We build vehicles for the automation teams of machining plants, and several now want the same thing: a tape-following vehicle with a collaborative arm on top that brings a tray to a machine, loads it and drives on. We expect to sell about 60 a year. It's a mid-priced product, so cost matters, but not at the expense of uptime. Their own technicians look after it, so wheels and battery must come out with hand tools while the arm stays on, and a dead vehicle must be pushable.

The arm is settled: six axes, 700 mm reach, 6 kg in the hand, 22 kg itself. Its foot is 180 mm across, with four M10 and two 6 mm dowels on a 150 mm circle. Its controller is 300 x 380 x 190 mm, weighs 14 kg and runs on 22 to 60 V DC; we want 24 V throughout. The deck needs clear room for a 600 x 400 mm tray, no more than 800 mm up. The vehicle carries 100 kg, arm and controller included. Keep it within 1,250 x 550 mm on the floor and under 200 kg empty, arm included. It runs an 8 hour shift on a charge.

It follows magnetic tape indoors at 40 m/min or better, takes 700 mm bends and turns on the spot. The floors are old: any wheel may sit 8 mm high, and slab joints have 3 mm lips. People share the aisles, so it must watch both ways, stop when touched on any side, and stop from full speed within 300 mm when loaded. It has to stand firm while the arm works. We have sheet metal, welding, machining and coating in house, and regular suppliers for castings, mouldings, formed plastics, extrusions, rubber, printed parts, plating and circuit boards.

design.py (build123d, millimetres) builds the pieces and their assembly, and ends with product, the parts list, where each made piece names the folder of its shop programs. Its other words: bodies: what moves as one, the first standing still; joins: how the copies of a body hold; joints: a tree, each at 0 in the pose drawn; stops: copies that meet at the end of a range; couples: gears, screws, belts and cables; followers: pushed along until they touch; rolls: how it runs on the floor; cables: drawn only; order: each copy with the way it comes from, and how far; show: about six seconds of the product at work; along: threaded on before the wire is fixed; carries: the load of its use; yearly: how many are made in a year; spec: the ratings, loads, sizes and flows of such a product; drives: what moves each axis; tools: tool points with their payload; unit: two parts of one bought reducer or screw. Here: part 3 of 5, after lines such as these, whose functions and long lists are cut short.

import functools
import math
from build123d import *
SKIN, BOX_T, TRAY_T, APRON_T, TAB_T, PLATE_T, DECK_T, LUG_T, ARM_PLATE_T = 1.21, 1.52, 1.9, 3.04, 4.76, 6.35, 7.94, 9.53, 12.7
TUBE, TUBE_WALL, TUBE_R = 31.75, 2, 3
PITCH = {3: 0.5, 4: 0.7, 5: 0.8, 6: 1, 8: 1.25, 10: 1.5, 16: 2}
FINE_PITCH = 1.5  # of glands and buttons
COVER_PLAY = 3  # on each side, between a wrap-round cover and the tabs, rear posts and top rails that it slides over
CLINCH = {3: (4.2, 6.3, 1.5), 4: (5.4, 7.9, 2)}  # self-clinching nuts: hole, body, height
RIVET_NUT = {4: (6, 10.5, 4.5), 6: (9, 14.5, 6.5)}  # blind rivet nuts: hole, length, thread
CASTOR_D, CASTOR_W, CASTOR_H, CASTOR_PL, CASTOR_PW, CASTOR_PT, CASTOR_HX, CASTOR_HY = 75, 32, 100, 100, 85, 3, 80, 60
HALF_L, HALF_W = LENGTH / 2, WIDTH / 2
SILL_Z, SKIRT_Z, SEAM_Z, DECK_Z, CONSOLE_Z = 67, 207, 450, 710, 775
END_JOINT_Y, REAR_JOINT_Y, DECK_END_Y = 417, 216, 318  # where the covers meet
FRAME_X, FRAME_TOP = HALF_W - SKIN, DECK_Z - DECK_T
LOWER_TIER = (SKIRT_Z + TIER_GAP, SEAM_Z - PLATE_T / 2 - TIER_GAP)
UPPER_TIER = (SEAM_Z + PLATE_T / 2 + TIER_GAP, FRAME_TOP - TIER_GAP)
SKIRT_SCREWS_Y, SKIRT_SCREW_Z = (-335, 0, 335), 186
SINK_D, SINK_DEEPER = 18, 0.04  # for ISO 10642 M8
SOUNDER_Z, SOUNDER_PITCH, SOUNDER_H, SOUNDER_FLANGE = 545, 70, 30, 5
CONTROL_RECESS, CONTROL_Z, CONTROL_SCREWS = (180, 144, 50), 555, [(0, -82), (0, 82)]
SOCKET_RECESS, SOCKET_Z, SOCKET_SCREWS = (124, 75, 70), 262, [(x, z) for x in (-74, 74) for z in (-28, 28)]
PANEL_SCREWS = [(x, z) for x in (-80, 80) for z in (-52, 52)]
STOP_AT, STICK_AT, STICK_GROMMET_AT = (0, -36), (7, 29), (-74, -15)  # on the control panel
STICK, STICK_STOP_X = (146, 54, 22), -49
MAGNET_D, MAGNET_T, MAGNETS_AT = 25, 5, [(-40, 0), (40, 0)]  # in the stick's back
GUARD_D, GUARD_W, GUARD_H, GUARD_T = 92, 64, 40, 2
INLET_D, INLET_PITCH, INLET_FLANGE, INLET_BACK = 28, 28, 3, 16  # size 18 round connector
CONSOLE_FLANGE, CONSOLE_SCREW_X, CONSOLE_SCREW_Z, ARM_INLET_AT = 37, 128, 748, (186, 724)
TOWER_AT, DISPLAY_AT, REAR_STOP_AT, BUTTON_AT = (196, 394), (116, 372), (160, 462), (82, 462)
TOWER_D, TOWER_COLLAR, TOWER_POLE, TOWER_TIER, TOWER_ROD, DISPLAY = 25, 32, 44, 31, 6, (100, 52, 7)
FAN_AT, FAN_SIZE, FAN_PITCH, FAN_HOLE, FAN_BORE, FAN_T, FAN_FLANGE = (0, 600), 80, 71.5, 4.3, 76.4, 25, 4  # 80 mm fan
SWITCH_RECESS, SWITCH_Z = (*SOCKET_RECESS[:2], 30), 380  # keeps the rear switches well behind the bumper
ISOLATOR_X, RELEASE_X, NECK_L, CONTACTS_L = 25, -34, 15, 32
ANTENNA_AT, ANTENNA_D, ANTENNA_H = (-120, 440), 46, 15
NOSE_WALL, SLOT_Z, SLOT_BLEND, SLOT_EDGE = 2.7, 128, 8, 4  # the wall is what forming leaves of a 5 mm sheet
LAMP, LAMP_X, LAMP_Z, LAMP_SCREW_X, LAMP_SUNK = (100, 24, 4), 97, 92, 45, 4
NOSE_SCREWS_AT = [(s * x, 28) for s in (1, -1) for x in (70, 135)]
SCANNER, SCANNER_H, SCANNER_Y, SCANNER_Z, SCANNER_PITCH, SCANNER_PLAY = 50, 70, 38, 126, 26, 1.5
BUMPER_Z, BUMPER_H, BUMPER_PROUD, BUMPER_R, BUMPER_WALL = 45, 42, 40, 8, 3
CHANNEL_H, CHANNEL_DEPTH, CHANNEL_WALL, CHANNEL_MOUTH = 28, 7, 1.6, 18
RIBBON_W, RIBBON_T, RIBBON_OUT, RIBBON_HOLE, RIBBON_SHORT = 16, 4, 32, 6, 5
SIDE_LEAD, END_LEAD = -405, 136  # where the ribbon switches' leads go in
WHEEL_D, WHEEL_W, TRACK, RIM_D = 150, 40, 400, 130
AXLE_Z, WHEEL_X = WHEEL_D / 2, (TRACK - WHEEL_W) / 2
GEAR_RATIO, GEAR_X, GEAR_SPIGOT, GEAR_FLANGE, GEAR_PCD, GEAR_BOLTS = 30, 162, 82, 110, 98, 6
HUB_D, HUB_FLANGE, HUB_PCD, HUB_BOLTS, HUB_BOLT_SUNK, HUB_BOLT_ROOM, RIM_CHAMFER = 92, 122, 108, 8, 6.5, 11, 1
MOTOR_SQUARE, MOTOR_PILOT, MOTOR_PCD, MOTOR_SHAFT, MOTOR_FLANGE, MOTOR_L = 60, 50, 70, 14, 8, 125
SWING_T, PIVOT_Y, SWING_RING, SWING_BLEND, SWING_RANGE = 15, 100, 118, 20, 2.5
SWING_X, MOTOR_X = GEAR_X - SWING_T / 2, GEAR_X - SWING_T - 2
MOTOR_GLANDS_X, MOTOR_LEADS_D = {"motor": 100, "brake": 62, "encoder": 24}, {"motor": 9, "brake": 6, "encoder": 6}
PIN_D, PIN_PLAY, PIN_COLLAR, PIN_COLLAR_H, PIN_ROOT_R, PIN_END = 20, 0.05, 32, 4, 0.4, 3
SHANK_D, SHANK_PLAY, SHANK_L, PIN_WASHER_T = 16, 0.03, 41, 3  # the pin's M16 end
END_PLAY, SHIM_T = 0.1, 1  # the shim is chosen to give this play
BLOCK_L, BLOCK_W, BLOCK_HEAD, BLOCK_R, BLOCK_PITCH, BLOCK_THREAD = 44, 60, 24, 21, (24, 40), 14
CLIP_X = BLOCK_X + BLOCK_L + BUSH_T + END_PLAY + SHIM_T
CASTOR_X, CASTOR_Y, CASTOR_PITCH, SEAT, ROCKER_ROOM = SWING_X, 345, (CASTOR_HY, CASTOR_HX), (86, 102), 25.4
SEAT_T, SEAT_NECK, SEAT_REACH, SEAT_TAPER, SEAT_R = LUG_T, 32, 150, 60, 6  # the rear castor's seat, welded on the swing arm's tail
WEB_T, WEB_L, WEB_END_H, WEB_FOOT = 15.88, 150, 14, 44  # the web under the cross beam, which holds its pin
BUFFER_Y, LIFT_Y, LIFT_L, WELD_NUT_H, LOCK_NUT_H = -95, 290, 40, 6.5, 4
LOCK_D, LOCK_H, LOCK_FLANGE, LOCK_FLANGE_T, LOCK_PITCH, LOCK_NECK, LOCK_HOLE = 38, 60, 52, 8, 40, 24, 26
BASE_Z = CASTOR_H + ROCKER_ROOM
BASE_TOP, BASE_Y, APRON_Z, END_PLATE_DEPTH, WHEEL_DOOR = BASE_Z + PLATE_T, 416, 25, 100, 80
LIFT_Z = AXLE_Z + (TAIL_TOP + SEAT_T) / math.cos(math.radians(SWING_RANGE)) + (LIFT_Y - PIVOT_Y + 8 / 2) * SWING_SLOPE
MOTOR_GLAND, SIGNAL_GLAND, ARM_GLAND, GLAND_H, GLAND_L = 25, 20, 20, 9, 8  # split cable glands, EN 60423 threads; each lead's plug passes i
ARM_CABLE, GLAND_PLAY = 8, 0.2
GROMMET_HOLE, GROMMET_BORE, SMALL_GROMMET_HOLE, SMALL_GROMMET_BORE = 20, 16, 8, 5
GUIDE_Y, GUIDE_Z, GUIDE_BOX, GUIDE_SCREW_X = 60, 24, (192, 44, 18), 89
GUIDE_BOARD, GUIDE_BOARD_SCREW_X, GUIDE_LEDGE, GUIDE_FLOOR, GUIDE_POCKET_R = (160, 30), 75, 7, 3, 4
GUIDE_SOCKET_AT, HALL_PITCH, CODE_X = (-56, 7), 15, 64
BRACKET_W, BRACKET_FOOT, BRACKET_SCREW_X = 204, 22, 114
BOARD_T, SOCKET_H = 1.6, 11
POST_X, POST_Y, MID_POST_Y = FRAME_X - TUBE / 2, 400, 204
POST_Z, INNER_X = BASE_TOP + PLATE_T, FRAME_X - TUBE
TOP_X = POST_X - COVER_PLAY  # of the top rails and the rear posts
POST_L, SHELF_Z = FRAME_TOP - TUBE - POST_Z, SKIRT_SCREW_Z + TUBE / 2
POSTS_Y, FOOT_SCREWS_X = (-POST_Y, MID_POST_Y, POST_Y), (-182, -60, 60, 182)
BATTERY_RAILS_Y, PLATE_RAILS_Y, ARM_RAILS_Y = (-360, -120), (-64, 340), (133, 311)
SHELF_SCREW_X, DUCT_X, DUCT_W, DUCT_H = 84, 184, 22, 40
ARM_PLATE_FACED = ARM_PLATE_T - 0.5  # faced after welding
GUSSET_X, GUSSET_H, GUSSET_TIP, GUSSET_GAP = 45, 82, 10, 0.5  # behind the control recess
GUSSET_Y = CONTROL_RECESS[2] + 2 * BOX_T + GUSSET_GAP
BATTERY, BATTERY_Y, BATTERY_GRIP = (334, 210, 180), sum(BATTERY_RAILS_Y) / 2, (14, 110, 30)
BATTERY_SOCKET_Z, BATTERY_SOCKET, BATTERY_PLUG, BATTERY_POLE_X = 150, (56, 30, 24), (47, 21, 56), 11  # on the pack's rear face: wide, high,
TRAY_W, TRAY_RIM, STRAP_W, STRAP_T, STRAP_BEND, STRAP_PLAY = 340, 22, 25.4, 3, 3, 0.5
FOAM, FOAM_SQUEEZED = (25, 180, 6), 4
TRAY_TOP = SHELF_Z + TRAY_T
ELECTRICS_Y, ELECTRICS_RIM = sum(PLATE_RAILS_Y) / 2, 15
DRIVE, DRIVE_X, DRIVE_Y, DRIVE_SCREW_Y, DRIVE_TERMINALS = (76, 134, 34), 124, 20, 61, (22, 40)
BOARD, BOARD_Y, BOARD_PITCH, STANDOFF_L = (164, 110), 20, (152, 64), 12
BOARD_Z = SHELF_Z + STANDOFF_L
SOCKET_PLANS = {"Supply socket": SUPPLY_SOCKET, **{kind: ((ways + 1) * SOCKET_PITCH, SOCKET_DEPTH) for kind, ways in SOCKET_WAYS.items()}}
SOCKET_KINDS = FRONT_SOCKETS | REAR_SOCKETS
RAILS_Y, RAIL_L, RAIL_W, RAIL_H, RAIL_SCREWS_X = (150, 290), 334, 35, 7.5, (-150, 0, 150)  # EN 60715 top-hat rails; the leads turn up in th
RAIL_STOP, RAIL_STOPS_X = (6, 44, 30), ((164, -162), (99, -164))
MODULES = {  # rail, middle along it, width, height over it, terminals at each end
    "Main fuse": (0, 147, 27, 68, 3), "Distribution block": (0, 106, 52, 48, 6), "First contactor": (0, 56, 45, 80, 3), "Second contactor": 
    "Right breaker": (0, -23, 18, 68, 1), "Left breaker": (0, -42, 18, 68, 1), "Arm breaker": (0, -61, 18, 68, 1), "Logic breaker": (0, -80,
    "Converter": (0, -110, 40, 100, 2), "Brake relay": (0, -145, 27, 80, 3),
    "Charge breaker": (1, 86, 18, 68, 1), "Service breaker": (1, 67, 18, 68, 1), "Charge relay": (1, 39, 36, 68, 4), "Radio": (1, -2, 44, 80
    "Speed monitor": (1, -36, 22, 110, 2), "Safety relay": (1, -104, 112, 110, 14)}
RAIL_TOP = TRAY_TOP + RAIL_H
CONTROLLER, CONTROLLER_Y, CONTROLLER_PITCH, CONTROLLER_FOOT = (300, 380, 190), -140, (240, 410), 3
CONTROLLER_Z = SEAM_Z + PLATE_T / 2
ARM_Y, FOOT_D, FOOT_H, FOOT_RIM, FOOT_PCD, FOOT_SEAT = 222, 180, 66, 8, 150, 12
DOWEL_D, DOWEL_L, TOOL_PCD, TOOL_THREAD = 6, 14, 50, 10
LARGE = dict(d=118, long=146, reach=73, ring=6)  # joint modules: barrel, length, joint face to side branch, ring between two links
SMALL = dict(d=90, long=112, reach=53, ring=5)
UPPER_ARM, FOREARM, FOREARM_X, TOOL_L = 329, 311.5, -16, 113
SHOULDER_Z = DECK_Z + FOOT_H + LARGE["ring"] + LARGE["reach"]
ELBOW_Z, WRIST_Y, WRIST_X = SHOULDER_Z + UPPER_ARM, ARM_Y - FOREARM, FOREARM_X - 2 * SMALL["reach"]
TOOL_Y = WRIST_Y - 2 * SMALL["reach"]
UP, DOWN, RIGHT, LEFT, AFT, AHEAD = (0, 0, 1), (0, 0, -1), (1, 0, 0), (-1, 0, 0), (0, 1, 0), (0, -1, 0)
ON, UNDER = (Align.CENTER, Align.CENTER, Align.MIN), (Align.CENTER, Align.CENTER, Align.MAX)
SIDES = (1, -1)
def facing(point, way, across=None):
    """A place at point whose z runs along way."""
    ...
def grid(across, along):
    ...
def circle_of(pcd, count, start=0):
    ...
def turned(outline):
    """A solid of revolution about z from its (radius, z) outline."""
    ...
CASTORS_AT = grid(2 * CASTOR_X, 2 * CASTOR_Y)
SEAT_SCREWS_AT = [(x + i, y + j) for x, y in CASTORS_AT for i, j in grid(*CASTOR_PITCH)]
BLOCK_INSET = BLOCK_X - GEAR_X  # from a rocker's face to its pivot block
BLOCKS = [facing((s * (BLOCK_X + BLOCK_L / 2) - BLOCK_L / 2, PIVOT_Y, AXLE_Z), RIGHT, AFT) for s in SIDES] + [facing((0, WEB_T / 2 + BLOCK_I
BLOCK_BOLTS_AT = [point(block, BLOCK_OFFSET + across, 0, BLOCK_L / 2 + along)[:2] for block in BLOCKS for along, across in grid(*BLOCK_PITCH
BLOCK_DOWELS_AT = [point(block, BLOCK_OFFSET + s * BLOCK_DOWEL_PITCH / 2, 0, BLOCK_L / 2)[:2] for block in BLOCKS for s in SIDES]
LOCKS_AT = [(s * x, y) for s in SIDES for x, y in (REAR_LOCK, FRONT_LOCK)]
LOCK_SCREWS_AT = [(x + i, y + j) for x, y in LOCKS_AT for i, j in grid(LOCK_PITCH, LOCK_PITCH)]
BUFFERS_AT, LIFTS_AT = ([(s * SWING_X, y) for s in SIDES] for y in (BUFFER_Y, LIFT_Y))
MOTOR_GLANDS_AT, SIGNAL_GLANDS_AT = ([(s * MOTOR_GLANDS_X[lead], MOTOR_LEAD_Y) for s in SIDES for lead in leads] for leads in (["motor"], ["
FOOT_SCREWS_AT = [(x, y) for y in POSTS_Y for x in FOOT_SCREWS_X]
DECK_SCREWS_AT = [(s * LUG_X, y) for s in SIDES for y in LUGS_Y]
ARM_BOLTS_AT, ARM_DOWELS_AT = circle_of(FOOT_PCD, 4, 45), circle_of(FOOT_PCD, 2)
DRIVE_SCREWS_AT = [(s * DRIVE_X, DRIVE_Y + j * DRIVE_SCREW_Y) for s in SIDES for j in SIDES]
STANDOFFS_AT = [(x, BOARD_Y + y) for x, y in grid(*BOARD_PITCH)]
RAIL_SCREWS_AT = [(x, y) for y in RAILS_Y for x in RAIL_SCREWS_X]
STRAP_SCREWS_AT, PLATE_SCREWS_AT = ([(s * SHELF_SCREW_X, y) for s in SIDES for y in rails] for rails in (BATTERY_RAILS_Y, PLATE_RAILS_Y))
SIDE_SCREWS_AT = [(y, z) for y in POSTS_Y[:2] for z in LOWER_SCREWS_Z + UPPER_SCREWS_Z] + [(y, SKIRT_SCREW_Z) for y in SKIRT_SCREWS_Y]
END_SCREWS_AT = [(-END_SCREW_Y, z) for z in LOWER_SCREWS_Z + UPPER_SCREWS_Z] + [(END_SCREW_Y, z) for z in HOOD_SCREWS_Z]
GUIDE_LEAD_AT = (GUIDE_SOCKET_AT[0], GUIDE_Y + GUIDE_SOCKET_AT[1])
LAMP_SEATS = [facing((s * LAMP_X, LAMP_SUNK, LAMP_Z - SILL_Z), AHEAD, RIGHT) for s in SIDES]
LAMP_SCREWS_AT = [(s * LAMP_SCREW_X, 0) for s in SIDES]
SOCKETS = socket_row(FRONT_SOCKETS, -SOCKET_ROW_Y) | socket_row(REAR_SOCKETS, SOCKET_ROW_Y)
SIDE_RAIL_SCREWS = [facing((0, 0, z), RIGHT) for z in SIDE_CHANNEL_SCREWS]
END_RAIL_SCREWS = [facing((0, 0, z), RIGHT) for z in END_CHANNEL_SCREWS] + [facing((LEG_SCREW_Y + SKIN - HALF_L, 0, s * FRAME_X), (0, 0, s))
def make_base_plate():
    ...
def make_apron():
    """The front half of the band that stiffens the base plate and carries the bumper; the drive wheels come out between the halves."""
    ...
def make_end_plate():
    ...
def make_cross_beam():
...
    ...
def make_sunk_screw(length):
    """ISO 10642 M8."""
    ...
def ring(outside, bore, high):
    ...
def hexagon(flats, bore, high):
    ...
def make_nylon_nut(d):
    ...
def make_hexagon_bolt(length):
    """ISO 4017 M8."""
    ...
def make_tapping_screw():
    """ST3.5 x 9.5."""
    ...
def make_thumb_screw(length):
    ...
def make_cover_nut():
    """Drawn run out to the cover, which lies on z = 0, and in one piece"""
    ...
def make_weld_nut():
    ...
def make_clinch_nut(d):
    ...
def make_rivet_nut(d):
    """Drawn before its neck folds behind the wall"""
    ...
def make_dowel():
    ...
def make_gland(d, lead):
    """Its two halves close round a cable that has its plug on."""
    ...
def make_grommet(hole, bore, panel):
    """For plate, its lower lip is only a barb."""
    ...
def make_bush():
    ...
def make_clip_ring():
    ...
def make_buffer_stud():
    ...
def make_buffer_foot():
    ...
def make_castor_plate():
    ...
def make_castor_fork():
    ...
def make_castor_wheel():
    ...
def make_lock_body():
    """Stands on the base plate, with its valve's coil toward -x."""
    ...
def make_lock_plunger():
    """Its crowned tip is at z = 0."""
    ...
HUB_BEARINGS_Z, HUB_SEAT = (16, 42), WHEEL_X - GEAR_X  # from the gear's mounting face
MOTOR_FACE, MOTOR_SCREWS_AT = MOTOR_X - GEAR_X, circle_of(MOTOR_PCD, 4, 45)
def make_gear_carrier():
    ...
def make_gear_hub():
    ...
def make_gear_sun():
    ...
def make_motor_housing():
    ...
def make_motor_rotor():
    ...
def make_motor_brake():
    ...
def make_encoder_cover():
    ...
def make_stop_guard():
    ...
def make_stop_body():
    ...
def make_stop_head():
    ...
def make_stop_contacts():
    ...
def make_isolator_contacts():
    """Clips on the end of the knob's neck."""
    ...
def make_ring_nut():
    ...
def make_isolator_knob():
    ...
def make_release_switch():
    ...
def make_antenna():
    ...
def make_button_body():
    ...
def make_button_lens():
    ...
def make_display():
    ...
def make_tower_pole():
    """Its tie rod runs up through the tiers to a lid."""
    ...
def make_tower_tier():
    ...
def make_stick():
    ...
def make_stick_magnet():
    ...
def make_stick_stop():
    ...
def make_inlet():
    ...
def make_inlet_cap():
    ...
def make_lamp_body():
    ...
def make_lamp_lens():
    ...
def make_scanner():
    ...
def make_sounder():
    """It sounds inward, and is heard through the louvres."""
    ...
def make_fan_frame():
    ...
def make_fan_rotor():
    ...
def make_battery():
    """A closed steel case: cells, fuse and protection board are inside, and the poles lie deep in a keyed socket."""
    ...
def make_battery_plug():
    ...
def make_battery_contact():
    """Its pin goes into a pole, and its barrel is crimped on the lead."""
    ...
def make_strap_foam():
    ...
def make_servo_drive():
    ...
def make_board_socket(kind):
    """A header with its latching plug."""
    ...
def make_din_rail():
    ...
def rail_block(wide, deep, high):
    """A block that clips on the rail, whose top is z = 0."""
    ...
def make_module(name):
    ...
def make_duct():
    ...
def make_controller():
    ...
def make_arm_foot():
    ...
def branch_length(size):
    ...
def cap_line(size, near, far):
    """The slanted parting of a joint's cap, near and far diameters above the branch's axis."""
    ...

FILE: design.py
TRIM_LOW, TRIM_HIGH = (0.49, 0.05), (0.53, 0.2)


def joint_module(size):
    """A barrel along z from its joint face, with a side branch toward +x."""
    with BuildPart() as module:
        Cylinder(size["d"] / 2, size["long"], align=ON)
        fillet(module.edges().group_by(Axis.Z)[-1], 0.06 * size["d"])
        with Locations(facing((0, 0, size["reach"]), RIGHT)):
            Cylinder(size["d"] / 2 - 2, branch_length(size), align=ON)
        Hole(0.3 * size["d"] + 0.1, 8.3)
    return module.part


def make_arm_barrel(size):
    with BuildPart() as barrel:
        add(joint_module(size))
        split(bisect_by=cap_line(size, *TRIM_LOW), keep=Keep.BOTTOM)
    return barrel.part


def make_arm_trim(size):
    with BuildPart() as trim:
        Cylinder(size["d"] / 2, size["long"], align=ON)
        split(bisect_by=cap_line(size, *TRIM_LOW), keep=Keep.TOP)
        split(bisect_by=cap_line(size, *TRIM_HIGH), keep=Keep.BOTTOM)
    return trim.part


def make_arm_cap(size):
    with BuildPart() as cap:
        Cylinder(size["d"] / 2, size["long"], align=ON)
        fillet(cap.edges().group_by(Axis.Z)[-1], 0.06 * size["d"])
        split(bisect_by=cap_line(size, *TRIM_HIGH), keep=Keep.TOP)
    return cap.part


def make_arm_ring(size):
    r, spigot, t = size["d"] / 2 - 1.5, 0.3 * size["d"], size["ring"]
    return turned([(0, 0), (r, 0), (r, t - 0.3), (spigot, t - 0.3), (spigot, t + 8), (0, t + 8)])


def make_upper_arm():
    long, end, waist = UPPER_ARM - 2 * branch_length(LARGE), LARGE["d"] / 2 - 2, 48
    with BuildPart() as limb:
        with BuildSketch(Plane.XZ):
            with BuildLine():
                FilletPolyline((end, 0), (end, 25), (waist, 60), (waist, long - 60), (end, long - 25), (end, long), radius=80)
                Polyline((end, long), (0, long), (0, 0), (end, 0))
            make_face()
        revolve(axis=Axis.Z)
    return limb.part


def make_forearm():
    """From the elbow's axis, which is x, along z."""
    long, end, waist = FOREARM - branch_length(SMALL), SMALL["d"] / 2 - 2, 38
    with BuildPart() as limb:
        with Locations(facing((-branch_length(LARGE) - FOREARM_X, 0, 0), RIGHT)):
            Cylinder(LARGE["d"] / 2 - 2, 108, align=ON)
        fillet(limb.edges().group_by(Axis.X)[-1], 20)
        with BuildSketch(Plane.XZ):
            with BuildLine():
                FilletPolyline((47, 0), (47, 65), (waist, 105), (waist, long - 50), (end, long - 20), (end, long), radius=80)
                Polyline((end, long), (0, long), (0, 0), (47, 0))
            make_face()
        revolve(axis=Axis.Z)
    return limb.part


def make_tool_flange():
    """ISO 9409-1-50-4-M6 at z = 0."""
    top = TOOL_L - SMALL["reach"] - SMALL["ring"]
    with BuildPart() as flange:
        add(turned([(0, 6), (15.75, 6), (15.75, 0), (31.5, 0), (31.5, 7), (41, 10), (SMALL["d"] / 2 - 1.5, 14), (SMALL["d"] / 2 - 1.5, top), (0, top)]))
        with Locations(*circle_of(TOOL_PCD, 4, 45)):
            Hole(6 / 2, TOOL_THREAD)
        with Locations((0, TOOL_PCD / 2)):  # H7, for the tool's dowel
            Hole(DOWEL_D / 2, 7)
    return flange.part


def make_camera():
    with BuildPart() as camera:
        with BuildSketch(Plane.XY.offset(14)):
            with Locations((0, -55)):
                SlotOverall(100, 56, rotation=90)
            Circle(SMALL["d"] / 2 - 1.5, mode=Mode.SUBTRACT)
        extrude(amount=38)
        with Locations((0, -77, 14)):
            Cylinder(24, 12, align=UNDER)
        with Locations((0, -77, 2)):
            Hole(10, 3)
    return camera.part


# ---------------------------------------------------------------- where each copy goes: right before left, front before rear

ENDS = [Pos(0, -HALF_L, 0), Pos(0, HALF_L, 0) * Rot(0, 0, 180)]
HALVES = [Rot(0, 0, 0), Rot(0, 0, 180)]
FLIP = Rot(180, 0, 0)


def on(bases, *places):
    return [base * place for base in bases for place in places]


def spots(points, z=0, turn=Rot(0, 0, 0)):
    return [Pos(x, y, z) * turn for x, y in points]


def lift(*heights):
    return [Pos(0, 0, z) for z in heights]


GEARS = [facing((s * GEAR_X, 0, AXLE_Z), (s, 0, 0), AFT) for s in SIDES]
MOTORS = on(GEARS, *lift(MOTOR_FACE))
PIVOTS = on(GEARS, Pos(PIVOT_Y, 0, 0)) + on(BLOCKS[2:], Pos(0, 0, -BLOCK_INSET))  # right, left, front
PIVOT_BACKS = [pivot * Pos(0, 0, -t) * FLIP for pivot, t in zip(PIVOTS, (SWING_T, SWING_T, WEB_T))]
LOCKS = [facing((x, y, BASE_TOP), UP, (x, 0, 0)) for x, y in LOCKS_AT]
CASTORS = spots(CASTORS_AT, CASTOR_H, Rot(0, 0, -90))
SIDE_BUMPERS = on(HALVES, facing((FRAME_X, 0, BUMPER_Z), AHEAD, RIGHT))
END_BUMPERS = on(HALVES, facing((0, SKIN - HALF_L, BUMPER_Z), LEFT, AHEAD))
NOSES = on(ENDS, *lift(SILL_Z))
LAMPS = on(NOSES, *LAMP_SEATS)
SCANNERS = on(ENDS, Pos(0, SCANNER_Y, SCANNER_Z))
GUIDES = on(ENDS, Pos(0, GUIDE_Y, GUIDE_Z))
BRACKETS = on(ENDS, Pos(0, GUIDE_Y, SILL_Z - TAB_T))
STRAPS = spots([(s * SHELF_SCREW_X, BATTERY_Y) for s in SIDES], TRAY_TOP)
BATTERY_FACE = facing((0, BATTERY_Y + BATTERY[1] / 2, TRAY_TOP + BATTERY_SOCKET_Z), AFT, RIGHT)
PANEL_FACE = facing((0, CONTROL_RECESS[2] - HALF_L, CONTROL_Z), AHEAD, RIGHT)
INLET_FACE = facing((0, SOCKET_RECESS[2] - HALF_L, SOCKET_Z), AHEAD, RIGHT)
RECESS_SCREWS = [facing((x, -HALF_L, middle + z), AHEAD) for middle, screws in ((CONTROL_Z, CONTROL_SCREWS), (SOCKET_Z, SOCKET_SCREWS)) for x, z in screws]
RECESS_SCREWS += [facing((x, HALF_L, SWITCH_Z + z), AFT) for x, z in SOCKET_SCREWS]
STICK_STOP = PANEL_FACE * Pos(*STICK_AT) * Pos(STICK_STOP_X, 0, STICK[2])
GUARDS = [PANEL_FACE * Pos(*STOP_AT), Pos(*REAR_STOP_AT, CONSOLE_Z)]
STOPS = on(GUARDS, *lift(GUARD_T))
TOWER, SCREEN, BUTTON, ANTENNA = spots([TOWER_AT, DISPLAY_AT, BUTTON_AT, ANTENNA_AT], CONSOLE_Z)
ISOLATOR, RELEASE = (facing((x, HALF_L - SWITCH_RECESS[2], SWITCH_Z), AFT, RIGHT) for x in (ISOLATOR_X, RELEASE_X))
FAN = facing((FAN_AT[0], HALF_L - SKIN, FAN_AT[1]), AHEAD, RIGHT)
SOUNDER = facing((FRAME_X, 0, SOUNDER_Z), LEFT, AFT)
CONSOLE_FACE = facing((0, DECK_END_Y, 0), AHEAD, RIGHT)
TABS = [(s, y, z) for s in SIDES for y, z in END_SCREWS_AT]
RAIL_Z, TOP_RAIL_Z = SKIRT_SCREW_Z, FRAME_TOP - TUBE / 2
UPPER_X = -2 * LARGE["reach"]
LARGE_JOINTS = [facing((0, ARM_Y, SHOULDER_Z - LARGE["reach"]), UP, LEFT), facing((-LARGE["reach"], ARM_Y, SHOULDER_Z), LEFT, UP), facing((-LARGE["reach"], ARM_Y, ELBOW_Z), LEFT, DOWN)]
SMALL_JOINTS = [facing((FOREARM_X - SMALL["reach"], WRIST_Y, ELBOW_Z), RIGHT, AFT), facing((WRIST_X, WRIST_Y - SMALL["reach"], ELBOW_Z), AFT, RIGHT), facing((WRIST_X, TOOL_Y, ELBOW_Z - SMALL["reach"]), UP, AFT)]
TOOL_AT = (WRIST_X, TOOL_Y, ELBOW_Z - TOOL_L)


def side_screws(points, x=HALF_W):
    return [facing((s * x, y, z), (s, 0, 0)) for s in SIDES for y, z in points]


def side_panels(bottom):
    return [facing((x, 0, bottom), RIGHT, AFT) for x in (FRAME_X, -HALF_W)]


PLACES = {
    # chassis
    "Base plate": lift(BASE_Z),
    "Apron": on(HALVES, *lift(APRON_Z)),
    "End plate": on(ENDS, *lift(SILL_Z - TAB_T)),
    "Weld nut": spots(LIFTS_AT, BASE_TOP),
    "Lift screw": spots(LIFTS_AT, LIFT_Z + LIFT_L),
    "Lift lock nut": spots(LIFTS_AT, BASE_TOP + WELD_NUT_H),
    "Lock body": LOCKS,
    "Lock plunger": spots(LOCKS_AT, CASTOR_H + SEAT_T),
    "Lock screw": spots(LOCK_SCREWS_AT, BASE_TOP + LOCK_FLANGE_T),
    "Castor plate": CASTORS,
    "Castor fork": CASTORS,
    "Castor wheel": CASTORS,
    "Buffer stud": spots(BUFFERS_AT, BASE_Z),
    "Buffer": spots(BUFFERS_AT, BASE_Z),
    "Motor gland": spots(MOTOR_GLANDS_AT, BASE_TOP),
    "Signal gland": spots(SIGNAL_GLANDS_AT, BASE_TOP),

    "Guide grommet": on(ENDS, Pos(*GUIDE_LEAD_AT, SILL_Z)),
    # rockers and drive modules
    "Cross beam": [Pos(0, -CASTOR_Y, CASTOR_H)],
    "Beam web": on(PIVOTS[2:], *lift(-WEB_T)),
    "Swing arm": [facing((s * SWING_X - SWING_T / 2, 0, AXLE_Z), RIGHT, AFT) for s in SIDES],
    "Pivot pin": PIVOTS,
    "Pivot washer": PIVOT_BACKS,
    "Pivot nut": on(PIVOT_BACKS, *lift(PIN_WASHER_T)),
    "Pivot block": BLOCKS,
    "Pivot bush": on(PIVOTS, Pos(0, 0, BLOCK_INSET) * FLIP, Pos(0, 0, BLOCK_INSET + BLOCK_L)),
    "Pivot shim": on(PIVOTS, *lift(CLIP_X - SHIM_T - GEAR_X)),
    "Circlip": on(PIVOTS, *lift(CLIP_X - GEAR_X)),
    "Block bolt": spots(BLOCK_BOLTS_AT, BASE_TOP),
    "Block dowel": spots(BLOCK_DOWELS_AT, BASE_TOP - DOWEL_L),
    "Castor seat": spots(CASTORS_AT[::2], CASTOR_H),
    "Seat screw": spots(SEAT_SCREWS_AT, CASTOR_H + SEAT_T - SINK_DEEPER),
    "Seat nut": spots(SEAT_SCREWS_AT, CASTOR_H - CASTOR_PT, FLIP),
    "Gear carrier": GEARS,
    "Gear hub": GEARS,
    "Gear sun": GEARS,
    "Gear bearing": on(GEARS, *lift(*HUB_BEARINGS_Z)),
    "Gear seal": on(GEARS, *lift(10)),
    "Gear screw": on(GEARS, *spots(circle_of(GEAR_PCD, GEAR_BOLTS), -SWING_T, FLIP)),
    "Motor housing": MOTORS,
    "Motor stator": on(MOTORS, *lift(-65)),
    "Motor rotor": MOTORS,
    "Motor bearing": on(MOTORS, *lift(-11, -80)),
    "Motor brake": MOTORS,
    "Motor encoder": on(MOTORS, *lift(-118)),
    "Encoder cover": MOTORS,
    "Motor screw": on(MOTORS, *spots(MOTOR_SCREWS_AT, -MOTOR_FLANGE, FLIP)),
    "Rim": on(GEARS, *lift(HUB_SEAT)),
    "Tread": on(GEARS, *lift(HUB_SEAT)),
    "Wheel screw": on(GEARS, *spots(circle_of(HUB_PCD, HUB_BOLTS), HUB_SEAT + WHEEL_W - HUB_BOLT_SUNK)),
    # bumper
    "Side channel": SIDE_BUMPERS,
    "End channel": END_BUMPERS,
    "Channel screw": on(on(SIDE_BUMPERS, *SIDE_RAIL_SCREWS) + on(END_BUMPERS, *END_RAIL_SCREWS), *lift(CHANNEL_WALL)),
    "Bumper grommet": on(SIDE_BUMPERS, facing((CHANNEL_WALL, 0, -SIDE_LEAD), RIGHT)) + on(END_BUMPERS, facing((CHANNEL_WALL, 0, -END_LEAD), RIGHT)),
    "Side bumper": SIDE_BUMPERS,
    "End bumper": END_BUMPERS,
    "Side ribbon switch": SIDE_BUMPERS,
    "End ribbon switch": END_BUMPERS,
    # both ends: guide sensor, scanner, nose and lamps
    "Guide housing": GUIDES,
    "Guide board": on(GUIDES, *lift(GUIDE_LEDGE)),
    "Guide socket": on(GUIDES, Pos(*GUIDE_SOCKET_AT, GUIDE_LEDGE + BOARD_T)),
    "Guide board screw": on(GUIDES, *spots([(s * GUIDE_BOARD_SCREW_X, 0) for s in SIDES], GUIDE_LEDGE + BOARD_T)),
    "Guide bracket": BRACKETS,
    "Guide housing screw": on(GUIDES, *spots([(s * GUIDE_SCREW_X, 0) for s in SIDES], GUIDE_BOX[2] + TRAY_T)),
    "Bracket screw": on(BRACKETS, *spots([(s * BRACKET_SCREW_X, 0) for s in SIDES], -TRAY_T, FLIP)),
    "Lamp bar": NOSES,
    "Scanner stand": on(NOSES, Pos(0, SCANNER_Y, TRAY_T)),
    "Lamp nut": on(LAMPS, *spots(LAMP_SCREWS_AT, -NOSE_WALL - TRAY_T, FLIP)),
    "Nose nut": on(NOSES, *spots(NOSE_SCREWS_AT, TRAY_T)),
    "Scanner": SCANNERS,
    "Scanner screw": on(SCANNERS, *spots(grid(SCANNER_PITCH, SCANNER_PITCH), -TRAY_T, FLIP)),
    "Nose": NOSES,
    "Nose screw": on(NOSES, *spots(NOSE_SCREWS_AT, -TAB_T, FLIP)),
    "Lamp": LAMPS,
    "Lamp lens": on(LAMPS, *lift(LAMP[2])),
    "Lamp screw": on(LAMPS, *spots(LAMP_SCREWS_AT, LAMP[2])),
    # frame
    "Foot bar": spots([(0, y) for y in POSTS_Y], BASE_TOP),
    "Post": [facing((s * POST_X, y, POST_Z), UP, (s, 0, 0)) for s in SIDES for y in POSTS_Y[:2]],
    "Rear post": spots([(s * TOP_X, POST_Y) for s in SIDES], POST_Z),
    "Long rail": [facing((s * POST_X, TUBE / 2 - POST_Y, RAIL_Z), AFT, (s, 0, 0)) for s in SIDES],
    "Short rail": [facing((s * POST_X, MID_POST_Y + TUBE / 2, RAIL_Z), AFT, (s, 0, 0)) for s in SIDES],
    "Battery rail": [facing((-INNER_X, y, RAIL_Z), RIGHT, UP) for y in BATTERY_RAILS_Y],
    "Shelf rail": [facing((-INNER_X, y, RAIL_Z), RIGHT, UP) for y in PLATE_RAILS_Y],
    "Mid plate": [Pos(0, -HALF_L, SEAM_Z - PLATE_T / 2)],
    "Stop gusset": [facing((s * GUSSET_X - TAB_T / 2, GUSSET_Y - HALF_L, SEAM_Z + PLATE_T / 2), RIGHT, AFT) for s in SIDES],
    "Top rail": [facing((s * TOP_X, -POST_Y - TUBE / 2, TOP_RAIL_Z), AFT, RIGHT) for s in SIDES],
    "Cross rail": [facing((TUBE / 2 - TOP_X, y, TOP_RAIL_Z), RIGHT, UP) for y in (-POST_Y, *ARM_RAILS_Y, POST_Y)],
    "Arm plate": [Pos(0, ARM_Y, FRAME_TOP - ARM_PLATE_FACED)],
    "Deck lug": [facing((x, y, FRAME_TOP - LUG_T), UP, (x, 0, 0)) for x, y in DECK_SCREWS_AT],
    "Cover tab": [facing((s * (FRAME_X - COVER_PLAY), y, z), (-s, 0, 0), (0, y, 0)) for s, y, z in TABS],
    "Cover nut": side_screws(END_SCREWS_AT, FRAME_X),
    "Side rivet nut": side_screws(SIDE_SCREWS_AT, FRAME_X),
    "Strap rivet nut": spots(STRAP_SCREWS_AT, SHELF_Z),
    "Plate rivet nut": spots(PLATE_SCREWS_AT, SHELF_Z),
    "Frame bolt": spots(FOOT_SCREWS_AT, POST_Z),
    # battery and electrics
    "Battery tray": [Pos(0, BATTERY_Y, SHELF_Z)],
    "Battery": [Pos(0, BATTERY_Y, TRAY_TOP)],
    "Battery plug": [BATTERY_FACE],
    "Battery contact": on([BATTERY_FACE], *spots([(s * BATTERY_POLE_X, 0) for s in SIDES])),
    "Battery strap": STRAPS,
    "Strap foam": on(STRAPS, *lift(BATTERY[2] + FOAM_SQUEEZED)),
    "Strap screw": spots(STRAP_SCREWS_AT, TRAY_TOP + STRAP_T),
    "Electrical plate": [Pos(0, ELECTRICS_Y, SHELF_Z)],
    "Device nut": spots(DRIVE_SCREWS_AT + RAIL_SCREWS_AT, SHELF_Z, FLIP),
    "Plate screw": spots(PLATE_SCREWS_AT, TRAY_TOP),
    "Servo drive": spots([(s * DRIVE_X, DRIVE_Y) for s in SIDES], TRAY_TOP),
    "Device screw": spots(DRIVE_SCREWS_AT, TRAY_TOP + 3),
    "Standoff": spots(STANDOFFS_AT, SHELF_Z),
    "Control board": [Pos(0, BOARD_Y, BOARD_Z)],
    **{kind: spots([(x, BOARD_Y + y) for name, (x, y) in SOCKETS.items() if SOCKET_KINDS[name] == kind], BOARD_Z + BOARD_T) for kind in SOCKET_PLANS},
    "Board screw": spots(STANDOFFS_AT, BOARD_Z + BOARD_T),
    "DIN rail": spots([(0, y) for y in RAILS_Y], TRAY_TOP),
    "Rail screw": spots(RAIL_SCREWS_AT, TRAY_TOP + 1),
    **{name: [Pos(x, RAILS_Y[rail], RAIL_TOP)] for name, (rail, x, *_) in MODULES.items()},
    "Rail stop": spots([(x, y) for y, ends in zip(RAILS_Y, RAIL_STOPS_X) for x in ends], RAIL_TOP),
    "Cable duct": spots([(s * DUCT_X, 0) for s in SIDES], SHELF_Z),
    "Duct screw": spots([(s * DUCT_X, y) for s in SIDES for y in BATTERY_RAILS_Y + PLATE_RAILS_Y], SHELF_Z + 1.2),
    "Arm controller": [Pos(0, CONTROLLER_Y, CONTROLLER_Z)],
    "Controller screw": spots([(x, CONTROLLER_Y + y) for x, y in grid(*CONTROLLER_PITCH)], CONTROLLER_Z + CONTROLLER_FOOT),
    # covers and what they carry
    "Deck": [Pos(0, -HALF_L, FRAME_TOP)],
    "Deck screw": spots(DECK_SCREWS_AT, DECK_Z - SINK_DEEPER),
    "Upper front cover": [Pos(0, -HALF_L, UPPER_TIER[0])],
    "Lower front cover": [Pos(0, -HALF_L, LOWER_TIER[0])],
    "Slot roof": on(ENDS, *lift(LOWER_TIER[0])),
    "Control recess": [facing((0, SKIN - HALF_L, CONTROL_Z), AHEAD, UP)],
    "Socket recess": [facing((0, SKIN - HALF_L, SOCKET_Z), AHEAD, RIGHT)],
    "Switch recess": [facing((0, HALF_L - SKIN, SWITCH_Z), AFT, RIGHT)],
    "Recess nut": on(RECESS_SCREWS, Pos(0, 0, -SKIN - BOX_T) * FLIP),
    "Recess screw": RECESS_SCREWS,
    "Control panel": on([PANEL_FACE], *lift(-BOX_T)),
    "Panel nut": on([PANEL_FACE], *spots(PANEL_SCREWS, -2 * BOX_T, FLIP)),
    "Panel screw": on([PANEL_FACE], *spots(PANEL_SCREWS)),
    "Stick grommet": [PANEL_FACE * Pos(*STICK_GROMMET_AT)],
    "Stick": [PANEL_FACE * Pos(*STICK_AT)],
    "Stick magnet": on([PANEL_FACE * Pos(*STICK_AT)], *spots(MAGNETS_AT)),
    "Stick stop collar": [STICK_STOP],
    "Stick stop": on([STICK_STOP], *lift(5)),
    "Charging inlet": [INLET_FACE],
    "Inlet cap": [INLET_FACE],
    "Inlet nut": on([INLET_FACE], *spots(grid(INLET_PITCH, INLET_PITCH), -BOX_T, FLIP)),
    "Inlet screw": on([INLET_FACE], *spots(grid(INLET_PITCH, INLET_PITCH), INLET_FLANGE)),
    "Stop guard": GUARDS,
    "Stop body": STOPS,
    "Stop head": STOPS,
    "Stop contacts": STOPS,
    "Ring nut": [GUARDS[0] * Pos(0, 0, -BOX_T), *on([GUARDS[1], TOWER, SCREEN, BUTTON, ANTENNA], *lift(-TRAY_T)), *on([ISOLATOR, RELEASE], *lift(-BOX_T))],
    "Rear cover": on(ENDS[1:], *lift(LOWER_TIER[0])),
    "Console top": on(ENDS[1:], *lift(CONSOLE_Z)),
    "Console front": [CONSOLE_FACE * Pos(0, DECK_Z, -SKIN)],
    "Console nut": on([CONSOLE_FACE], *spots([(s * CONSOLE_SCREW_X, CONSOLE_SCREW_Z) for s in SIDES], -SKIN - TRAY_T, FLIP)),
    "Console screw": on([CONSOLE_FACE], *spots([(s * CONSOLE_SCREW_X, CONSOLE_SCREW_Z) for s in SIDES])),
    "Arm gland": [CONSOLE_FACE * Pos(*ARM_INLET_AT)],
    "Gland nut": [CONSOLE_FACE * Pos(*ARM_INLET_AT, -SKIN) * FLIP],
    "Tower pole": [TOWER],
    "Tower green tier": on([TOWER], *lift(TOWER_POLE)),
    "Tower middle tier": on([TOWER], *lift(TOWER_POLE + TOWER_TIER)),
    "Tower top tier": on([TOWER], *lift(TOWER_POLE + 2 * TOWER_TIER)),
    "Display": [SCREEN],
    "Start button": [BUTTON],
    "Start button lens": [BUTTON],
    "Antenna": [ANTENNA],
    "Isolator knob": [ISOLATOR],
    "Isolator contacts": [ISOLATOR],
    "Release switch": [RELEASE],
    "Fan frame": [FAN],
    "Fan rotor": [FAN],
    "Fan screw": on([FAN], *spots(grid(FAN_PITCH, FAN_PITCH), -SKIN, FLIP)),
    "Fan nut": on([FAN], *spots(grid(FAN_PITCH, FAN_PITCH), FAN_FLANGE)),
    "Skirt": side_panels(SILL_Z),
    "Lower side panel": [facing((s * FRAME_X, 0, z), (s, 0, 0), AFT) for s, z in zip(SIDES, LOWER_TIER)],
    "Upper right panel": side_panels(UPPER_TIER[0])[:1],
    "Upper left panel": [facing((-FRAME_X, 0, UPPER_TIER[0]), LEFT, AHEAD)],
    "Sounder": [SOUNDER],
    "Sounder screw": on([SOUNDER], *spots([(s * SOUNDER_PITCH / 2, 0) for s in SIDES], -SKIN, FLIP)),
    "Sounder nut": on([SOUNDER], *spots([(s * SOUNDER_PITCH / 2, 0) for s in SIDES], SOUNDER_FLANGE)),
    "End cover screw": side_screws(END_SCREWS_AT),
    "Side panel screw": side_screws([(y, z) for y, z in SIDE_SCREWS_AT if z < SEAM_Z]),
    "Thumb screw": side_screws([(y, z) for y, z in SIDE_SCREWS_AT if z > SEAM_Z]),
    # arm
    "Arm dowel": spots([(x, ARM_Y + y) for x, y in ARM_DOWELS_AT], FRAME_TOP),
    "Arm foot": [Pos(0, ARM_Y, DECK_Z)],
    "Arm bolt": spots([(x, ARM_Y + y) for x, y in ARM_BOLTS_AT], DECK_Z + FOOT_SEAT),
    "Large joint": LARGE_JOINTS,
    "Large joint trim": LARGE_JOINTS,
    "Large joint cap": LARGE_JOINTS,
    "Large joint ring": on(LARGE_JOINTS, *lift(-LARGE["ring"])),
    "Upper arm": [Pos(UPPER_X, ARM_Y, SHOULDER_Z + branch_length(LARGE))],
    "Forearm": [facing((FOREARM_X, ARM_Y, ELBOW_Z), AHEAD, RIGHT)],
    "Small joint": SMALL_JOINTS,
    "Small joint trim": SMALL_JOINTS,
    "Small joint cap": SMALL_JOINTS,
    "Small joint ring": on(SMALL_JOINTS, *lift(-SMALL["ring"])),
    "Tool flange": [Pos(*TOOL_AT)],
    "Wrist camera": [Pos(*TOOL_AT)],
}


def placed(name, piece):
    return [place * piece for place in PLACES[name]]


if __name__ == "__main__":
    assembly = Compound(children=[
        *placed("Base plate", make_base_plate()),  # Base plate
        *placed("Apron", make_apron()),  # Apron
        *placed("End plate", make_end_plate()),  # End plate
        *placed("Weld nut", make_weld_nut()),  # Weld nut
        *placed("Lift screw", make_hexagon_bolt(LIFT_L)),  # Lift screw
        *placed("Lift lock nut", hexagon(13, 8, LOCK_NUT_H)),  # Lift lock nut
        *placed("Lock body", make_lock_body()),  # Lock body
        *placed("Lock plunger", make_lock_plunger()),  # Lock plunger
        *placed("Lock screw", make_cap_screw(5, 14)),  # Lock screw
        *placed("Castor plate", make_castor_plate()),  # Castor plate
        *placed("Castor fork", make_castor_fork()),  # Castor fork
        *placed("Castor wheel", make_castor_wheel()),  # Castor wheel
        *placed("Buffer stud", make_buffer_stud()),  # Buffer stud
        *placed("Buffer", make_buffer_foot()),  # Buffer
        *placed("Motor gland", make_gland(MOTOR_GLAND, MOTOR_LEADS_D["motor"])),  # Motor gland
        *placed("Signal gland", make_gland(SIGNAL_GLAND, MOTOR_LEADS_D["encoder"])),  # Signal gland
        *placed("Guide grommet", make_grommet(GROMMET_HOLE, GROMMET_BORE, TAB_T)),  # Guide grommet
        *placed("Cross beam", make_cross_beam()),  # Cross beam
        *placed("Beam web", make_beam_web()),  # Beam web
        *placed("Swing arm", make_swing_arm()),  # Swing arm
        *placed("Pivot pin", make_pivot_pin()),  # Pivot pin
        *placed("Pivot washer", ring(30, 17, PIN_WASHER_T)),  # Pivot washer
        *placed("Pivot nut", make_nylon_nut(16)),  # Pivot nut
        *placed("Pivot block", make_pivot_block()),  # Pivot block
        *placed("Pivot bush", make_bush()),  # Pivot bush
        *placed("Pivot shim", ring(28, PIN_D + 0.1, SHIM_T)),  # Pivot shim
        *placed("Circlip", make_clip_ring()),  # Circlip
        *placed("Block bolt", make_hexagon_bolt(16)),  # Block bolt
        *placed("Block dowel", make_dowel()),  # Block dowel
        *placed("Castor seat", make_castor_seat()),  # Castor seat
        *placed("Seat screw", make_sunk_screw(25)),  # Seat screw
        *placed("Seat nut", make_nylon_nut(8)),  # Seat nut
        *placed("Gear carrier", make_gear_carrier()),  # Gear carrier
        *placed("Gear hub", make_gear_hub()),  # Gear hub
        *placed("Gear sun", make_gear_sun()),  # Gear sun
        *placed("Gear bearing", ring(78, 60, 10)),  # Gear bearing
        *placed("Gear seal", ring(79.1, 59, 5)),  # Gear seal
        *placed("Gear screw", make_cap_screw(6, 22)),  # Gear screw
        *placed("Motor housing", make_motor_housing()),  # Motor housing
        *placed("Motor stator", ring(52, 29, 48)),  # Motor stator
        *placed("Motor rotor", make_motor_rotor()),  # Motor rotor
        *placed("Motor bearing", ring(32, 15, 9)),  # Motor bearing
        *placed("Motor brake", make_motor_brake()),  # Motor brake
        *placed("Motor encoder", ring(42, 8.2, 16)),  # Motor encoder
        *placed("Encoder cover", make_encoder_cover()),  # Encoder cover
        *placed("Motor screw", make_cap_screw(5, 16)),  # Motor screw
        *placed("Rim", make_rim()),  # Rim
        *placed("Tread", make_tread()),  # Tread
        *placed("Wheel screw", make_cap_screw(6, 40)),  # Wheel screw
        *placed("Side channel", make_channel(along_the_side, SIDE_RAIL_SCREWS, SIDE_LEAD)),  # Side channel
        *placed("End channel", make_channel(round_the_end, END_RAIL_SCREWS, END_LEAD)),  # End channel
        *placed("Channel screw", make_button_screw(3, 5)),  # Channel screw
        *placed("Bumper grommet", make_grommet(SMALL_GROMMET_HOLE, SMALL_GROMMET_BORE, CHANNEL_WALL + APRON_T)),  # Bumper grommet
        *placed("Side bumper", make_bumper(along_the_side, SIDE_LEAD)),  # Side bumper
        *placed("End bumper", make_bumper(round_the_end, END_LEAD)),  # End bumper
        *placed("Side ribbon switch", along_the_side(ribbon_section(), RIBBON_SHORT)),  # Side ribbon switch
        *placed("End ribbon switch", round_the_end(ribbon_section(), RIBBON_SHORT)),  # End ribbon switch
        *placed("Guide housing", make_guide_housing()),  # Guide housing
        *placed("Guide board", make_guide_board()),  # Guide board
        *placed("Guide socket", make_board_socket("Board socket")),  # Guide socket
        *placed("Guide board screw", make_button_screw(3, 8)),  # Guide board screw
        *placed("Guide bracket", make_guide_bracket()),  # Guide bracket
        *placed("Guide housing screw", make_button_screw(4, 12)),  # Guide housing screw
        *placed("Bracket screw", make_button_screw(4, 8)),  # Bracket screw
        *placed("Lamp bar", make_lamp_bar()),  # Lamp bar
        *placed("Scanner stand", make_scanner_stand()),  # Scanner stand
        *placed("Lamp nut", make_clinch_nut(3)),  # Lamp nut
        *placed("Nose nut", make_clinch_nut(4)),  # Nose nut
        *placed("Scanner", make_scanner()),  # Scanner
        *placed("Scanner screw", make_button_screw(3, 6)),  # Scanner screw
        *placed("Nose", make_nose()),  # Nose
        *placed("Nose screw", make_cap_screw(4, 10)),  # Nose screw
        *placed("Lamp", make_lamp_body()),  # Lamp
        *placed("Lamp lens", make_lamp_lens()),  # Lamp lens
        *placed("Lamp screw", make_button_screw(3, 12)),  # Lamp screw
        *placed("Foot bar", make_foot_bar()),  # Foot bar
        *placed("Post", make_post()),  # Post
        *placed("Rear post", make_rear_post()),  # Rear post
        *placed("Long rail", make_long_rail()),  # Long rail
        *placed("Short rail", make_short_rail()),  # Short rail
        *placed("Battery rail", make_battery_rail()),  # Battery rail
        *placed("Shelf rail", make_shelf_rail()),  # Shelf rail
        *placed("Mid plate", make_mid_plate()),  # Mid plate
        *placed("Stop gusset", make_stop_gusset()),  # Stop gusset
        *placed("Top rail", make_top_rail()),  # Top rail
        *placed("Cross rail", make_cross_rail()),  # Cross rail
        *placed("Arm plate", make_arm_plate()),  # Arm plate
        *placed("Deck lug", make_deck_lug()),  # Deck lug
        *placed("Cover tab", make_cover_tab()),  # Cover tab
        *placed("Cover nut", make_cover_nut()),  # Cover nut
        *placed("Side rivet nut", make_rivet_nut(4)),  # Side rivet nut
        *placed("Strap rivet nut", make_rivet_nut(6)),  # Strap rivet nut
        *placed("Plate rivet nut", make_rivet_nut(4)),  # Plate rivet nut
        *placed("Frame bolt", make_cap_screw(6, 14)),  # Frame bolt
        *placed("Battery tray", make_battery_tray()),  # Battery tray
        *placed("Battery", make_battery()),  # Battery
        *placed("Battery plug", make_battery_plug()),  # Battery plug
        *placed("Battery contact", make_battery_contact()),  # Battery contact
        *placed("Battery strap", make_battery_strap()),  # Battery strap
        *placed("Strap foam", make_strap_foam()),  # Strap foam
        *placed("Strap screw", make_cap_screw(6, 20)),  # Strap screw
        *placed("Electrical plate", make_electrical_plate()),  # Electrical plate
        *placed("Device nut", make_clinch_nut(4)),  # Device nut
        *placed("Plate screw", make_button_screw(4, 12)),  # Plate screw
        *placed("Servo drive", make_servo_drive()),  # Servo drive
        *placed("Device screw", make_button_screw(4, 8)),  # Device screw
        *placed("Standoff", ring(CLINCH[3][0], 3, STANDOFF_L)),  # Standoff
        *placed("Control board", make_control_board()),  # Control board
        *placed("Supply socket", make_board_socket("Supply socket")),  # Supply socket
        *placed("Load socket", make_board_socket("Load socket")),  # Load socket
        *placed("Drive socket", make_board_socket("Drive socket")),  # Drive socket
        *placed("Board socket", make_board_socket("Board socket")),  # Board socket
        *placed("Scanner socket", make_board_socket("Scanner socket")),  # Scanner socket
        *placed("Bus socket", make_board_socket("Bus socket")),  # Bus socket
        *placed("Tower socket", make_board_socket("Tower socket")),  # Tower socket
        *placed("Arm socket", make_board_socket("Arm socket")),  # Arm socket
        *placed("Safety socket", make_board_socket("Safety socket")),  # Safety socket
        *placed("Board screw", make_button_screw(3, 6)),  # Board screw
        *placed("DIN rail", make_din_rail()),  # DIN rail
        *placed("Rail screw", make_button_screw(4, 6)),  # Rail screw
        *placed("Main fuse", make_module("Main fuse")),  # Main fuse
        *placed("Distribution block", make_module("Distribution block")),  # Distribution block
        *placed("First contactor", make_module("First contactor")),  # First contactor
        *placed("Second contactor", make_module("Second contactor")),  # Second contactor
        *placed("Right breaker", make_module("Right breaker")),  # Right breaker
        *placed("Left breaker", make_module("Left breaker")),  # Left breaker
        *placed("Arm breaker", make_module("Arm breaker")),  # Arm breaker
        *placed("Charge breaker", make_module("Charge breaker")),  # Charge breaker
        *placed("Service breaker", make_module("Service breaker")),  # Service breaker
        *placed("Charge relay", make_module("Charge relay")),  # Charge relay
        *placed("Logic breaker", make_module("Logic breaker")),  # Logic breaker
        *placed("Converter", make_module("Converter")),  # Converter
        *placed("Brake relay", make_module("Brake relay")),  # Brake relay
        *placed("Radio", make_module("Radio")),  # Radio
        *placed("Speed monitor", make_module("Speed monitor")),  # Speed monitor
        *placed("Safety relay", make_module("Safety relay")),  # Safety relay
        *placed("Rail stop", rail_block(*RAIL_STOP)),  # Rail stop
        *placed("Cable duct", make_duct()),  # Cable duct

        *placed("Duct screw", make_tapping_screw()),  # Duct screw
        *placed("Arm controller", make_controller()),  # Arm controller
        *placed("Controller screw", make_cap_screw(6, 10)),  # Controller screw
        *placed("Deck", make_deck()),  # Deck
        *placed("Deck screw", make_sunk_screw(16)),  # Deck screw
        *placed("Upper front cover", make_upper_front_cover()),  # Upper front cover
        *placed("Lower front cover", make_lower_front_cover()),  # Lower front cover
        *placed("Slot roof", make_slot_roof()),  # Slot roof
        *placed("Control recess", make_control_recess()),  # Control recess
        *placed("Socket recess", make_socket_recess()),  # Socket recess
        *placed("Switch recess", make_switch_recess()),  # Switch recess
        *placed("Recess nut", make_clinch_nut(3)),  # Recess nut
        *placed("Recess screw", make_button_screw(3, 6)),  # Recess screw
        *placed("Control panel", make_control_panel()),  # Control panel
        *placed("Panel nut", make_clinch_nut(3)),  # Panel nut
        *placed("Panel screw", make_button_screw(3, 6)),  # Panel screw
        *placed("Stick grommet", make_grommet(SMALL_GROMMET_HOLE, SMALL_GROMMET_BORE, BOX_T)),  # Stick grommet
        *placed("Stick", make_stick()),  # Stick
        *placed("Stick magnet", make_stick_magnet()),  # Stick magnet
        *placed("Stick stop collar", turned([(0, 0), (20, 0), (19, 5), (0, 5)])),  # Stick stop collar
        *placed("Stick stop", make_stick_stop()),  # Stick stop
        *placed("Charging inlet", make_inlet()),  # Charging inlet
        *placed("Inlet cap", make_inlet_cap()),  # Inlet cap
        *placed("Inlet nut", make_clinch_nut(3)),  # Inlet nut
        *placed("Inlet screw", make_button_screw(3, 8)),  # Inlet screw
        *placed("Stop guard", make_stop_guard()),  # Stop guard
        *placed("Stop body", make_stop_body()),  # Stop body
        *placed("Stop head", make_stop_head()),  # Stop head
        *placed("Stop contacts", make_stop_contacts()),  # Stop contacts
        *placed("Ring nut", make_ring_nut()),  # Ring nut
        *placed("Rear cover", make_rear_cover()),  # Rear cover
        *placed("Console top", make_console_top()),  # Console top
        *placed("Console front", make_console_front()),  # Console front
        *placed("Console nut", make_clinch_nut(4)),  # Console nut
        *placed("Console screw", make_button_screw(4, 6)),  # Console screw
        *placed("Arm gland", make_gland(ARM_GLAND, ARM_CABLE)),  # Arm gland
        *placed("Gland nut", hexagon(24, ARM_GLAND, 5)),  # Gland nut
        *placed("Tower pole", make_tower_pole()),  # Tower pole
        *placed("Tower green tier", make_tower_tier()),  # Tower green tier
        *placed("Tower middle tier", make_tower_tier()),  # Tower middle tier
        *placed("Tower top tier", make_tower_tier()),  # Tower top tier
        *placed("Display", make_display()),  # Display
        *placed("Start button", make_button_body()),  # Start button
        *placed("Start button lens", make_button_lens()),  # Start button lens
        *placed("Antenna", make_antenna()),  # Antenna
        *placed("Isolator knob", make_isolator_knob()),  # Isolator knob
        *placed("Isolator contacts", make_isolator_contacts()),  # Isolator contacts
        *placed("Release switch", make_release_switch()),  # Release switch
        *placed("Fan frame", make_fan_frame()),  # Fan frame
        *placed("Fan rotor", make_fan_rotor()),  # Fan rotor
        *placed("Fan screw", make_button_screw(4, 12)),  # Fan screw
        *placed("Fan nut", make_nylon_nut(4)),  # Fan nut
        *placed("Skirt", make_skirt()),  # Skirt
        *placed("Lower side panel", make_lower_side_panel()),  # Lower side panel
        *placed("Upper right panel", make_upper_right_panel()),  # Upper right panel
        *placed("Upper left panel", make_upper_left_panel()),  # Upper left panel
        *placed("Sounder", make_sounder()),  # Sounder
        *placed("Sounder screw", make_button_screw(3, 12)),  # Sounder screw
        *placed("Sounder nut", make_nylon_nut(3)),  # Sounder nut
        *placed("End cover screw", make_button_screw(4, 8)),  # End cover screw
        *placed("Side panel screw", make_button_screw(4, 12)),  # Side panel screw
        *placed("Thumb screw", make_thumb_screw(12)),  # Thumb screw
        *placed("Arm dowel", make_dowel()),  # Arm dowel
        *placed("Arm foot", make_arm_foot()),  # Arm foot
        *placed("Arm bolt", make_cap_screw(10, 35)),  # Arm bolt
        *placed("Large joint", make_arm_barrel(LARGE)),  # Large joint
        *placed("Large joint trim", make_arm_trim(LARGE)),  # Large joint trim
        *placed("Large joint cap", make_arm_cap(LARGE)),  # Large joint cap
        *placed("Large joint ring", make_arm_ring(LARGE)),  # Large joint ring
        *placed("Upper arm", make_upper_arm()),  # Upper arm
        *placed("Forearm", make_forearm()),  # Forearm
        *placed("Small joint", make_arm_barrel(SMALL)),  # Small joint
        *placed("Small joint trim", make_arm_trim(SMALL)),  # Small joint trim
        *placed("Small joint cap", make_arm_cap(SMALL)),  # Small joint cap
        *placed("Small joint ring", make_arm_ring(SMALL)),  # Small joint ring
        *placed("Tool flange", make_tool_flange()),  # Tool flange
        *placed("Wrist camera", make_camera()),  # Wrist camera
    ])


# ---------------------------------------------------------------- materials, finishes and bought units

STEEL, SHEET, GALVANISED = "mild steel S235", "steel DC01", "galvanised steel DX51D"
ALLOY, BENT_ALLOY, EPDM = "aluminium 6061-T6", "aluminium 5052-H32", "rubber EPDM"
WHITE, BLACK, GRAPHITE, RUBBER, RED, YELLOW = "#ecebe6 paint", "black paint", "#38383c paint", "black rubber", "#c4251c plastic", "#eda513 plastic"
CASTOR = "heavy swivel castor, top plate 100 x 85, 75 x 32 crowned polyurethane on aluminium, ball bearing, 150 kg"
LOCK = "self-contained hydraulic lock, spring-extended plunger 16 x 16 stroke, holds 4 kN, with normally closed seat valve 24 V 3 W"
PACK = "lithium iron phosphate battery 25.6 V 100 Ah, 334 x 210 x 180, with BMS protection, thermistor and CAN, fused at 80 A inside, touch-safe poles"
BUFFER = "rubber foot with stud 20 x 20, M6 x 18, 16 kg"
GEAR = "planetary wheel hub gearbox 30:1, 20 N m, 40 N m peak, 3 kN"
MOTOR = "brushless servo motor 60 mm, 24 V 200 W, 3000 rpm, 0.64 N m, with 0.6 N m brake and 2500-line encoder"
PLUG = "JST XA header and latching plug, {} ways, 3 A, wire 0.08 to 0.5 mm2"
SIDE_EDGE = "clip-in safety edge 42 x 41 with ribbon switch ahead of a 19 mm chamber, 834 long, 24 V, four-wire"
END_EDGE = "clip-in safety edge 42 x 41 with ribbon switch ahead of a 19 mm chamber, 614 long, active round two R79 corners, 24 V, four-wire"
MARKER = "amber LED marker lamp 100 x 24, 24 V 1 W"
PENDANT = "hand-held control stick of the collaborative arm, with magnetic back"
INLET = "round charging connector, size 18, two 25 A poles and two pilot contacts, with cap"
STOP = "emergency stop button 22 mm, 40 mm head, twist release, 2 NC"
START = "lit push button 22 mm, 24 V, 1 NO"
MAIN_SWITCH = "battery isolator switch 100 A, 48 V DC, for a notched 22 mm hole, with locating peg"
BEACON = "LED signal tower 25 mm, three tiers, 24 V 1.5 W"
BLOWER = "cooling fan with brushless motor, 80 x 80 x 25, 24 V 2.4 W, 3000 rpm"
COBOT = "six-axis collaborative arm TM5M-700, 6 kg, with servo actuators and brakes"


def made(name, material, finish, **more):
    return {name: {"folder": name.lower().replace(" ", "_"), "material": material, "finish": finish, **more}}


def bought(name, material, finish, grams, **more):
    return {"bought": name, "material": material, "finish": finish, "grams": grams, **more}


def tapped(d, points, start, end, pitch=None):
    return [{"male": False, "d": d, "pitch": pitch or PITCH[d], "from": [x, y, start], "to": [x, y, end]} for x, y in points]


def stud(d, start, end, pitch=None):
    return {"male": True, "d": d, "pitch": pitch or PITCH[d], "from": [0, 0, start], "to": [0, 0, end]}


def rivet_thread(d):
    _, long, thread = RIVET_NUT[d]
    return tapped(d, [(0, 0)], thread - long, -long)


# Screws without a nylon nut go in with medium threadlocker; the thumb screws and those in plastic go in dry
PIECES = {
    **made("Base plate", STEEL, BLACK),
    **made("Apron", STEEL, BLACK),
    **made("End plate", STEEL, BLACK),
    "Weld nut": bought("square weld nut DIN 928 M8, unplated", "mild steel", BLACK, 7, threads=tapped(8, [(0, 0)], 0, WELD_NUT_H)),
    "Lift screw": {"bought": "ISO4017 M8x40"},
    "Lift lock nut": {"bought": "ISO4035 M8"},
    "Lock body": bought(LOCK, "aluminium", "black aluminium", 340),
    "Lock plunger": bought(LOCK, "steel", "chrome", 78),
    "Lock screw": {"bought": "ISO4762 M5x14"},
    "Castor plate": bought(CASTOR, "zinc steel", "zinc steel", 295),
    "Castor fork": bought(CASTOR, "zinc steel", "zinc steel", 310),
    "Castor wheel": bought(CASTOR, "rubber", "grey plastic", 210),
    "Buffer stud": bought(BUFFER, "zinc steel", "zinc steel", 6, threads=[stud(6, 0, 18)]),
    "Buffer": bought(BUFFER, "rubber", RUBBER, 6),
    "Motor gland": bought("split cable gland M25 x 1.5, cable 9 to 11 mm, nylon", "PA6", "black plastic", 12, threads=[stud(MOTOR_GLAND, -0.5, -GLAND_L, FINE_PITCH)]),
    "Signal gland": bought("split cable gland M20 x 1.5, cable 6 to 7 mm, nylon", "PA6", "black plastic", 8, threads=[stud(SIGNAL_GLAND, -0.5, -GLAND_L, FINE_PITCH)]),
    "Guide grommet": bought("push-in rubber grommet for a 20 mm hole, 16 bore, 4.8 mm plate", "rubber", RUBBER, 2),
    **made("Cross beam", STEEL, "zinc steel"),
    **made("Beam web", STEEL, "zinc steel"),
    **made("Swing arm", STEEL, "zinc steel"),
    **made("Pivot pin", "alloy steel 42CrMo4", "blackened steel", threads=[stud(SHANK_D, -SHANK_L, -SWING_T)]),
    "Pivot washer": {"bought": "ISO7089 M16"},
    "Pivot nut": {"bought": "ISO7040 M16"},
    **made("Pivot block", STEEL, "zinc steel"),
    "Pivot bush": bought("flanged sintered bush 20 x 26 x 20, flange 32 x 3", "sintered bronze", "bronze", 34),
    "Pivot shim": bought("shim ring DIN 988 20 x 28 x 1", "steel", "steel", 2),
    "Circlip": bought("shaft circlip DIN 471 20 x 1.2, groove 19 x 1.3", "spring steel", "blackened steel", 1.3, flexible=True),
    "Block bolt": {"bought": "ISO4017 M8x16"},
    "Block dowel": {"bought": "ISO2338 6x14"},
    **made("Castor seat", STEEL, "zinc steel"),
    "Seat screw": {"bought": "ISO10642 M8x25"},
    "Seat nut": {"bought": "ISO7040 M8"},
    "Gear carrier": bought(GEAR, "steel", "blackened steel", 1500, threads=tapped(6, circle_of(GEAR_PCD, GEAR_BOLTS), 0, 8) + tapped(5, MOTOR_SCREWS_AT, MOTOR_FACE, MOTOR_FACE + 12)),
    "Gear hub": bought(GEAR, "steel", "blackened steel", 1100, threads=tapped(6, circle_of(HUB_PCD, HUB_BOLTS), HUB_SEAT, 9)),
    "Gear sun": bought(GEAR, "steel", "steel", 110),
    "Gear bearing": bought(GEAR, "steel", "steel", 105),
    "Gear seal": bought(GEAR, "rubber", RUBBER, 14),
    "Gear screw": {"bought": "ISO4762 M6x22"},
    "Motor housing": bought(MOTOR, "aluminium", "black paint", 330),
    "Motor stator": bought(MOTOR, "steel", "copper", 470),
    "Motor rotor": bought(MOTOR, "steel", "steel", 290),
    "Motor bearing": bought(MOTOR, "steel", "steel", 30),
    "Motor brake": bought(MOTOR, "steel", "dark grey paint", 380),
    "Motor encoder": bought(MOTOR, "PC", "green plastic", 30),
    "Encoder cover": bought(MOTOR, "PA6", "black plastic", 35),
    "Motor screw": {"bought": "ISO4762 M5x16"},
    **made("Rim", ALLOY, "black aluminium"),
    **made("Tread", "TPU", "#d8571c rubber"),
    "Wheel screw": {"bought": "ISO4762 M6x40"},
    "Side channel": bought("aluminium rail 28 x 7 for a clip-in safety edge, 833 long", "aluminium", "aluminium", 164),
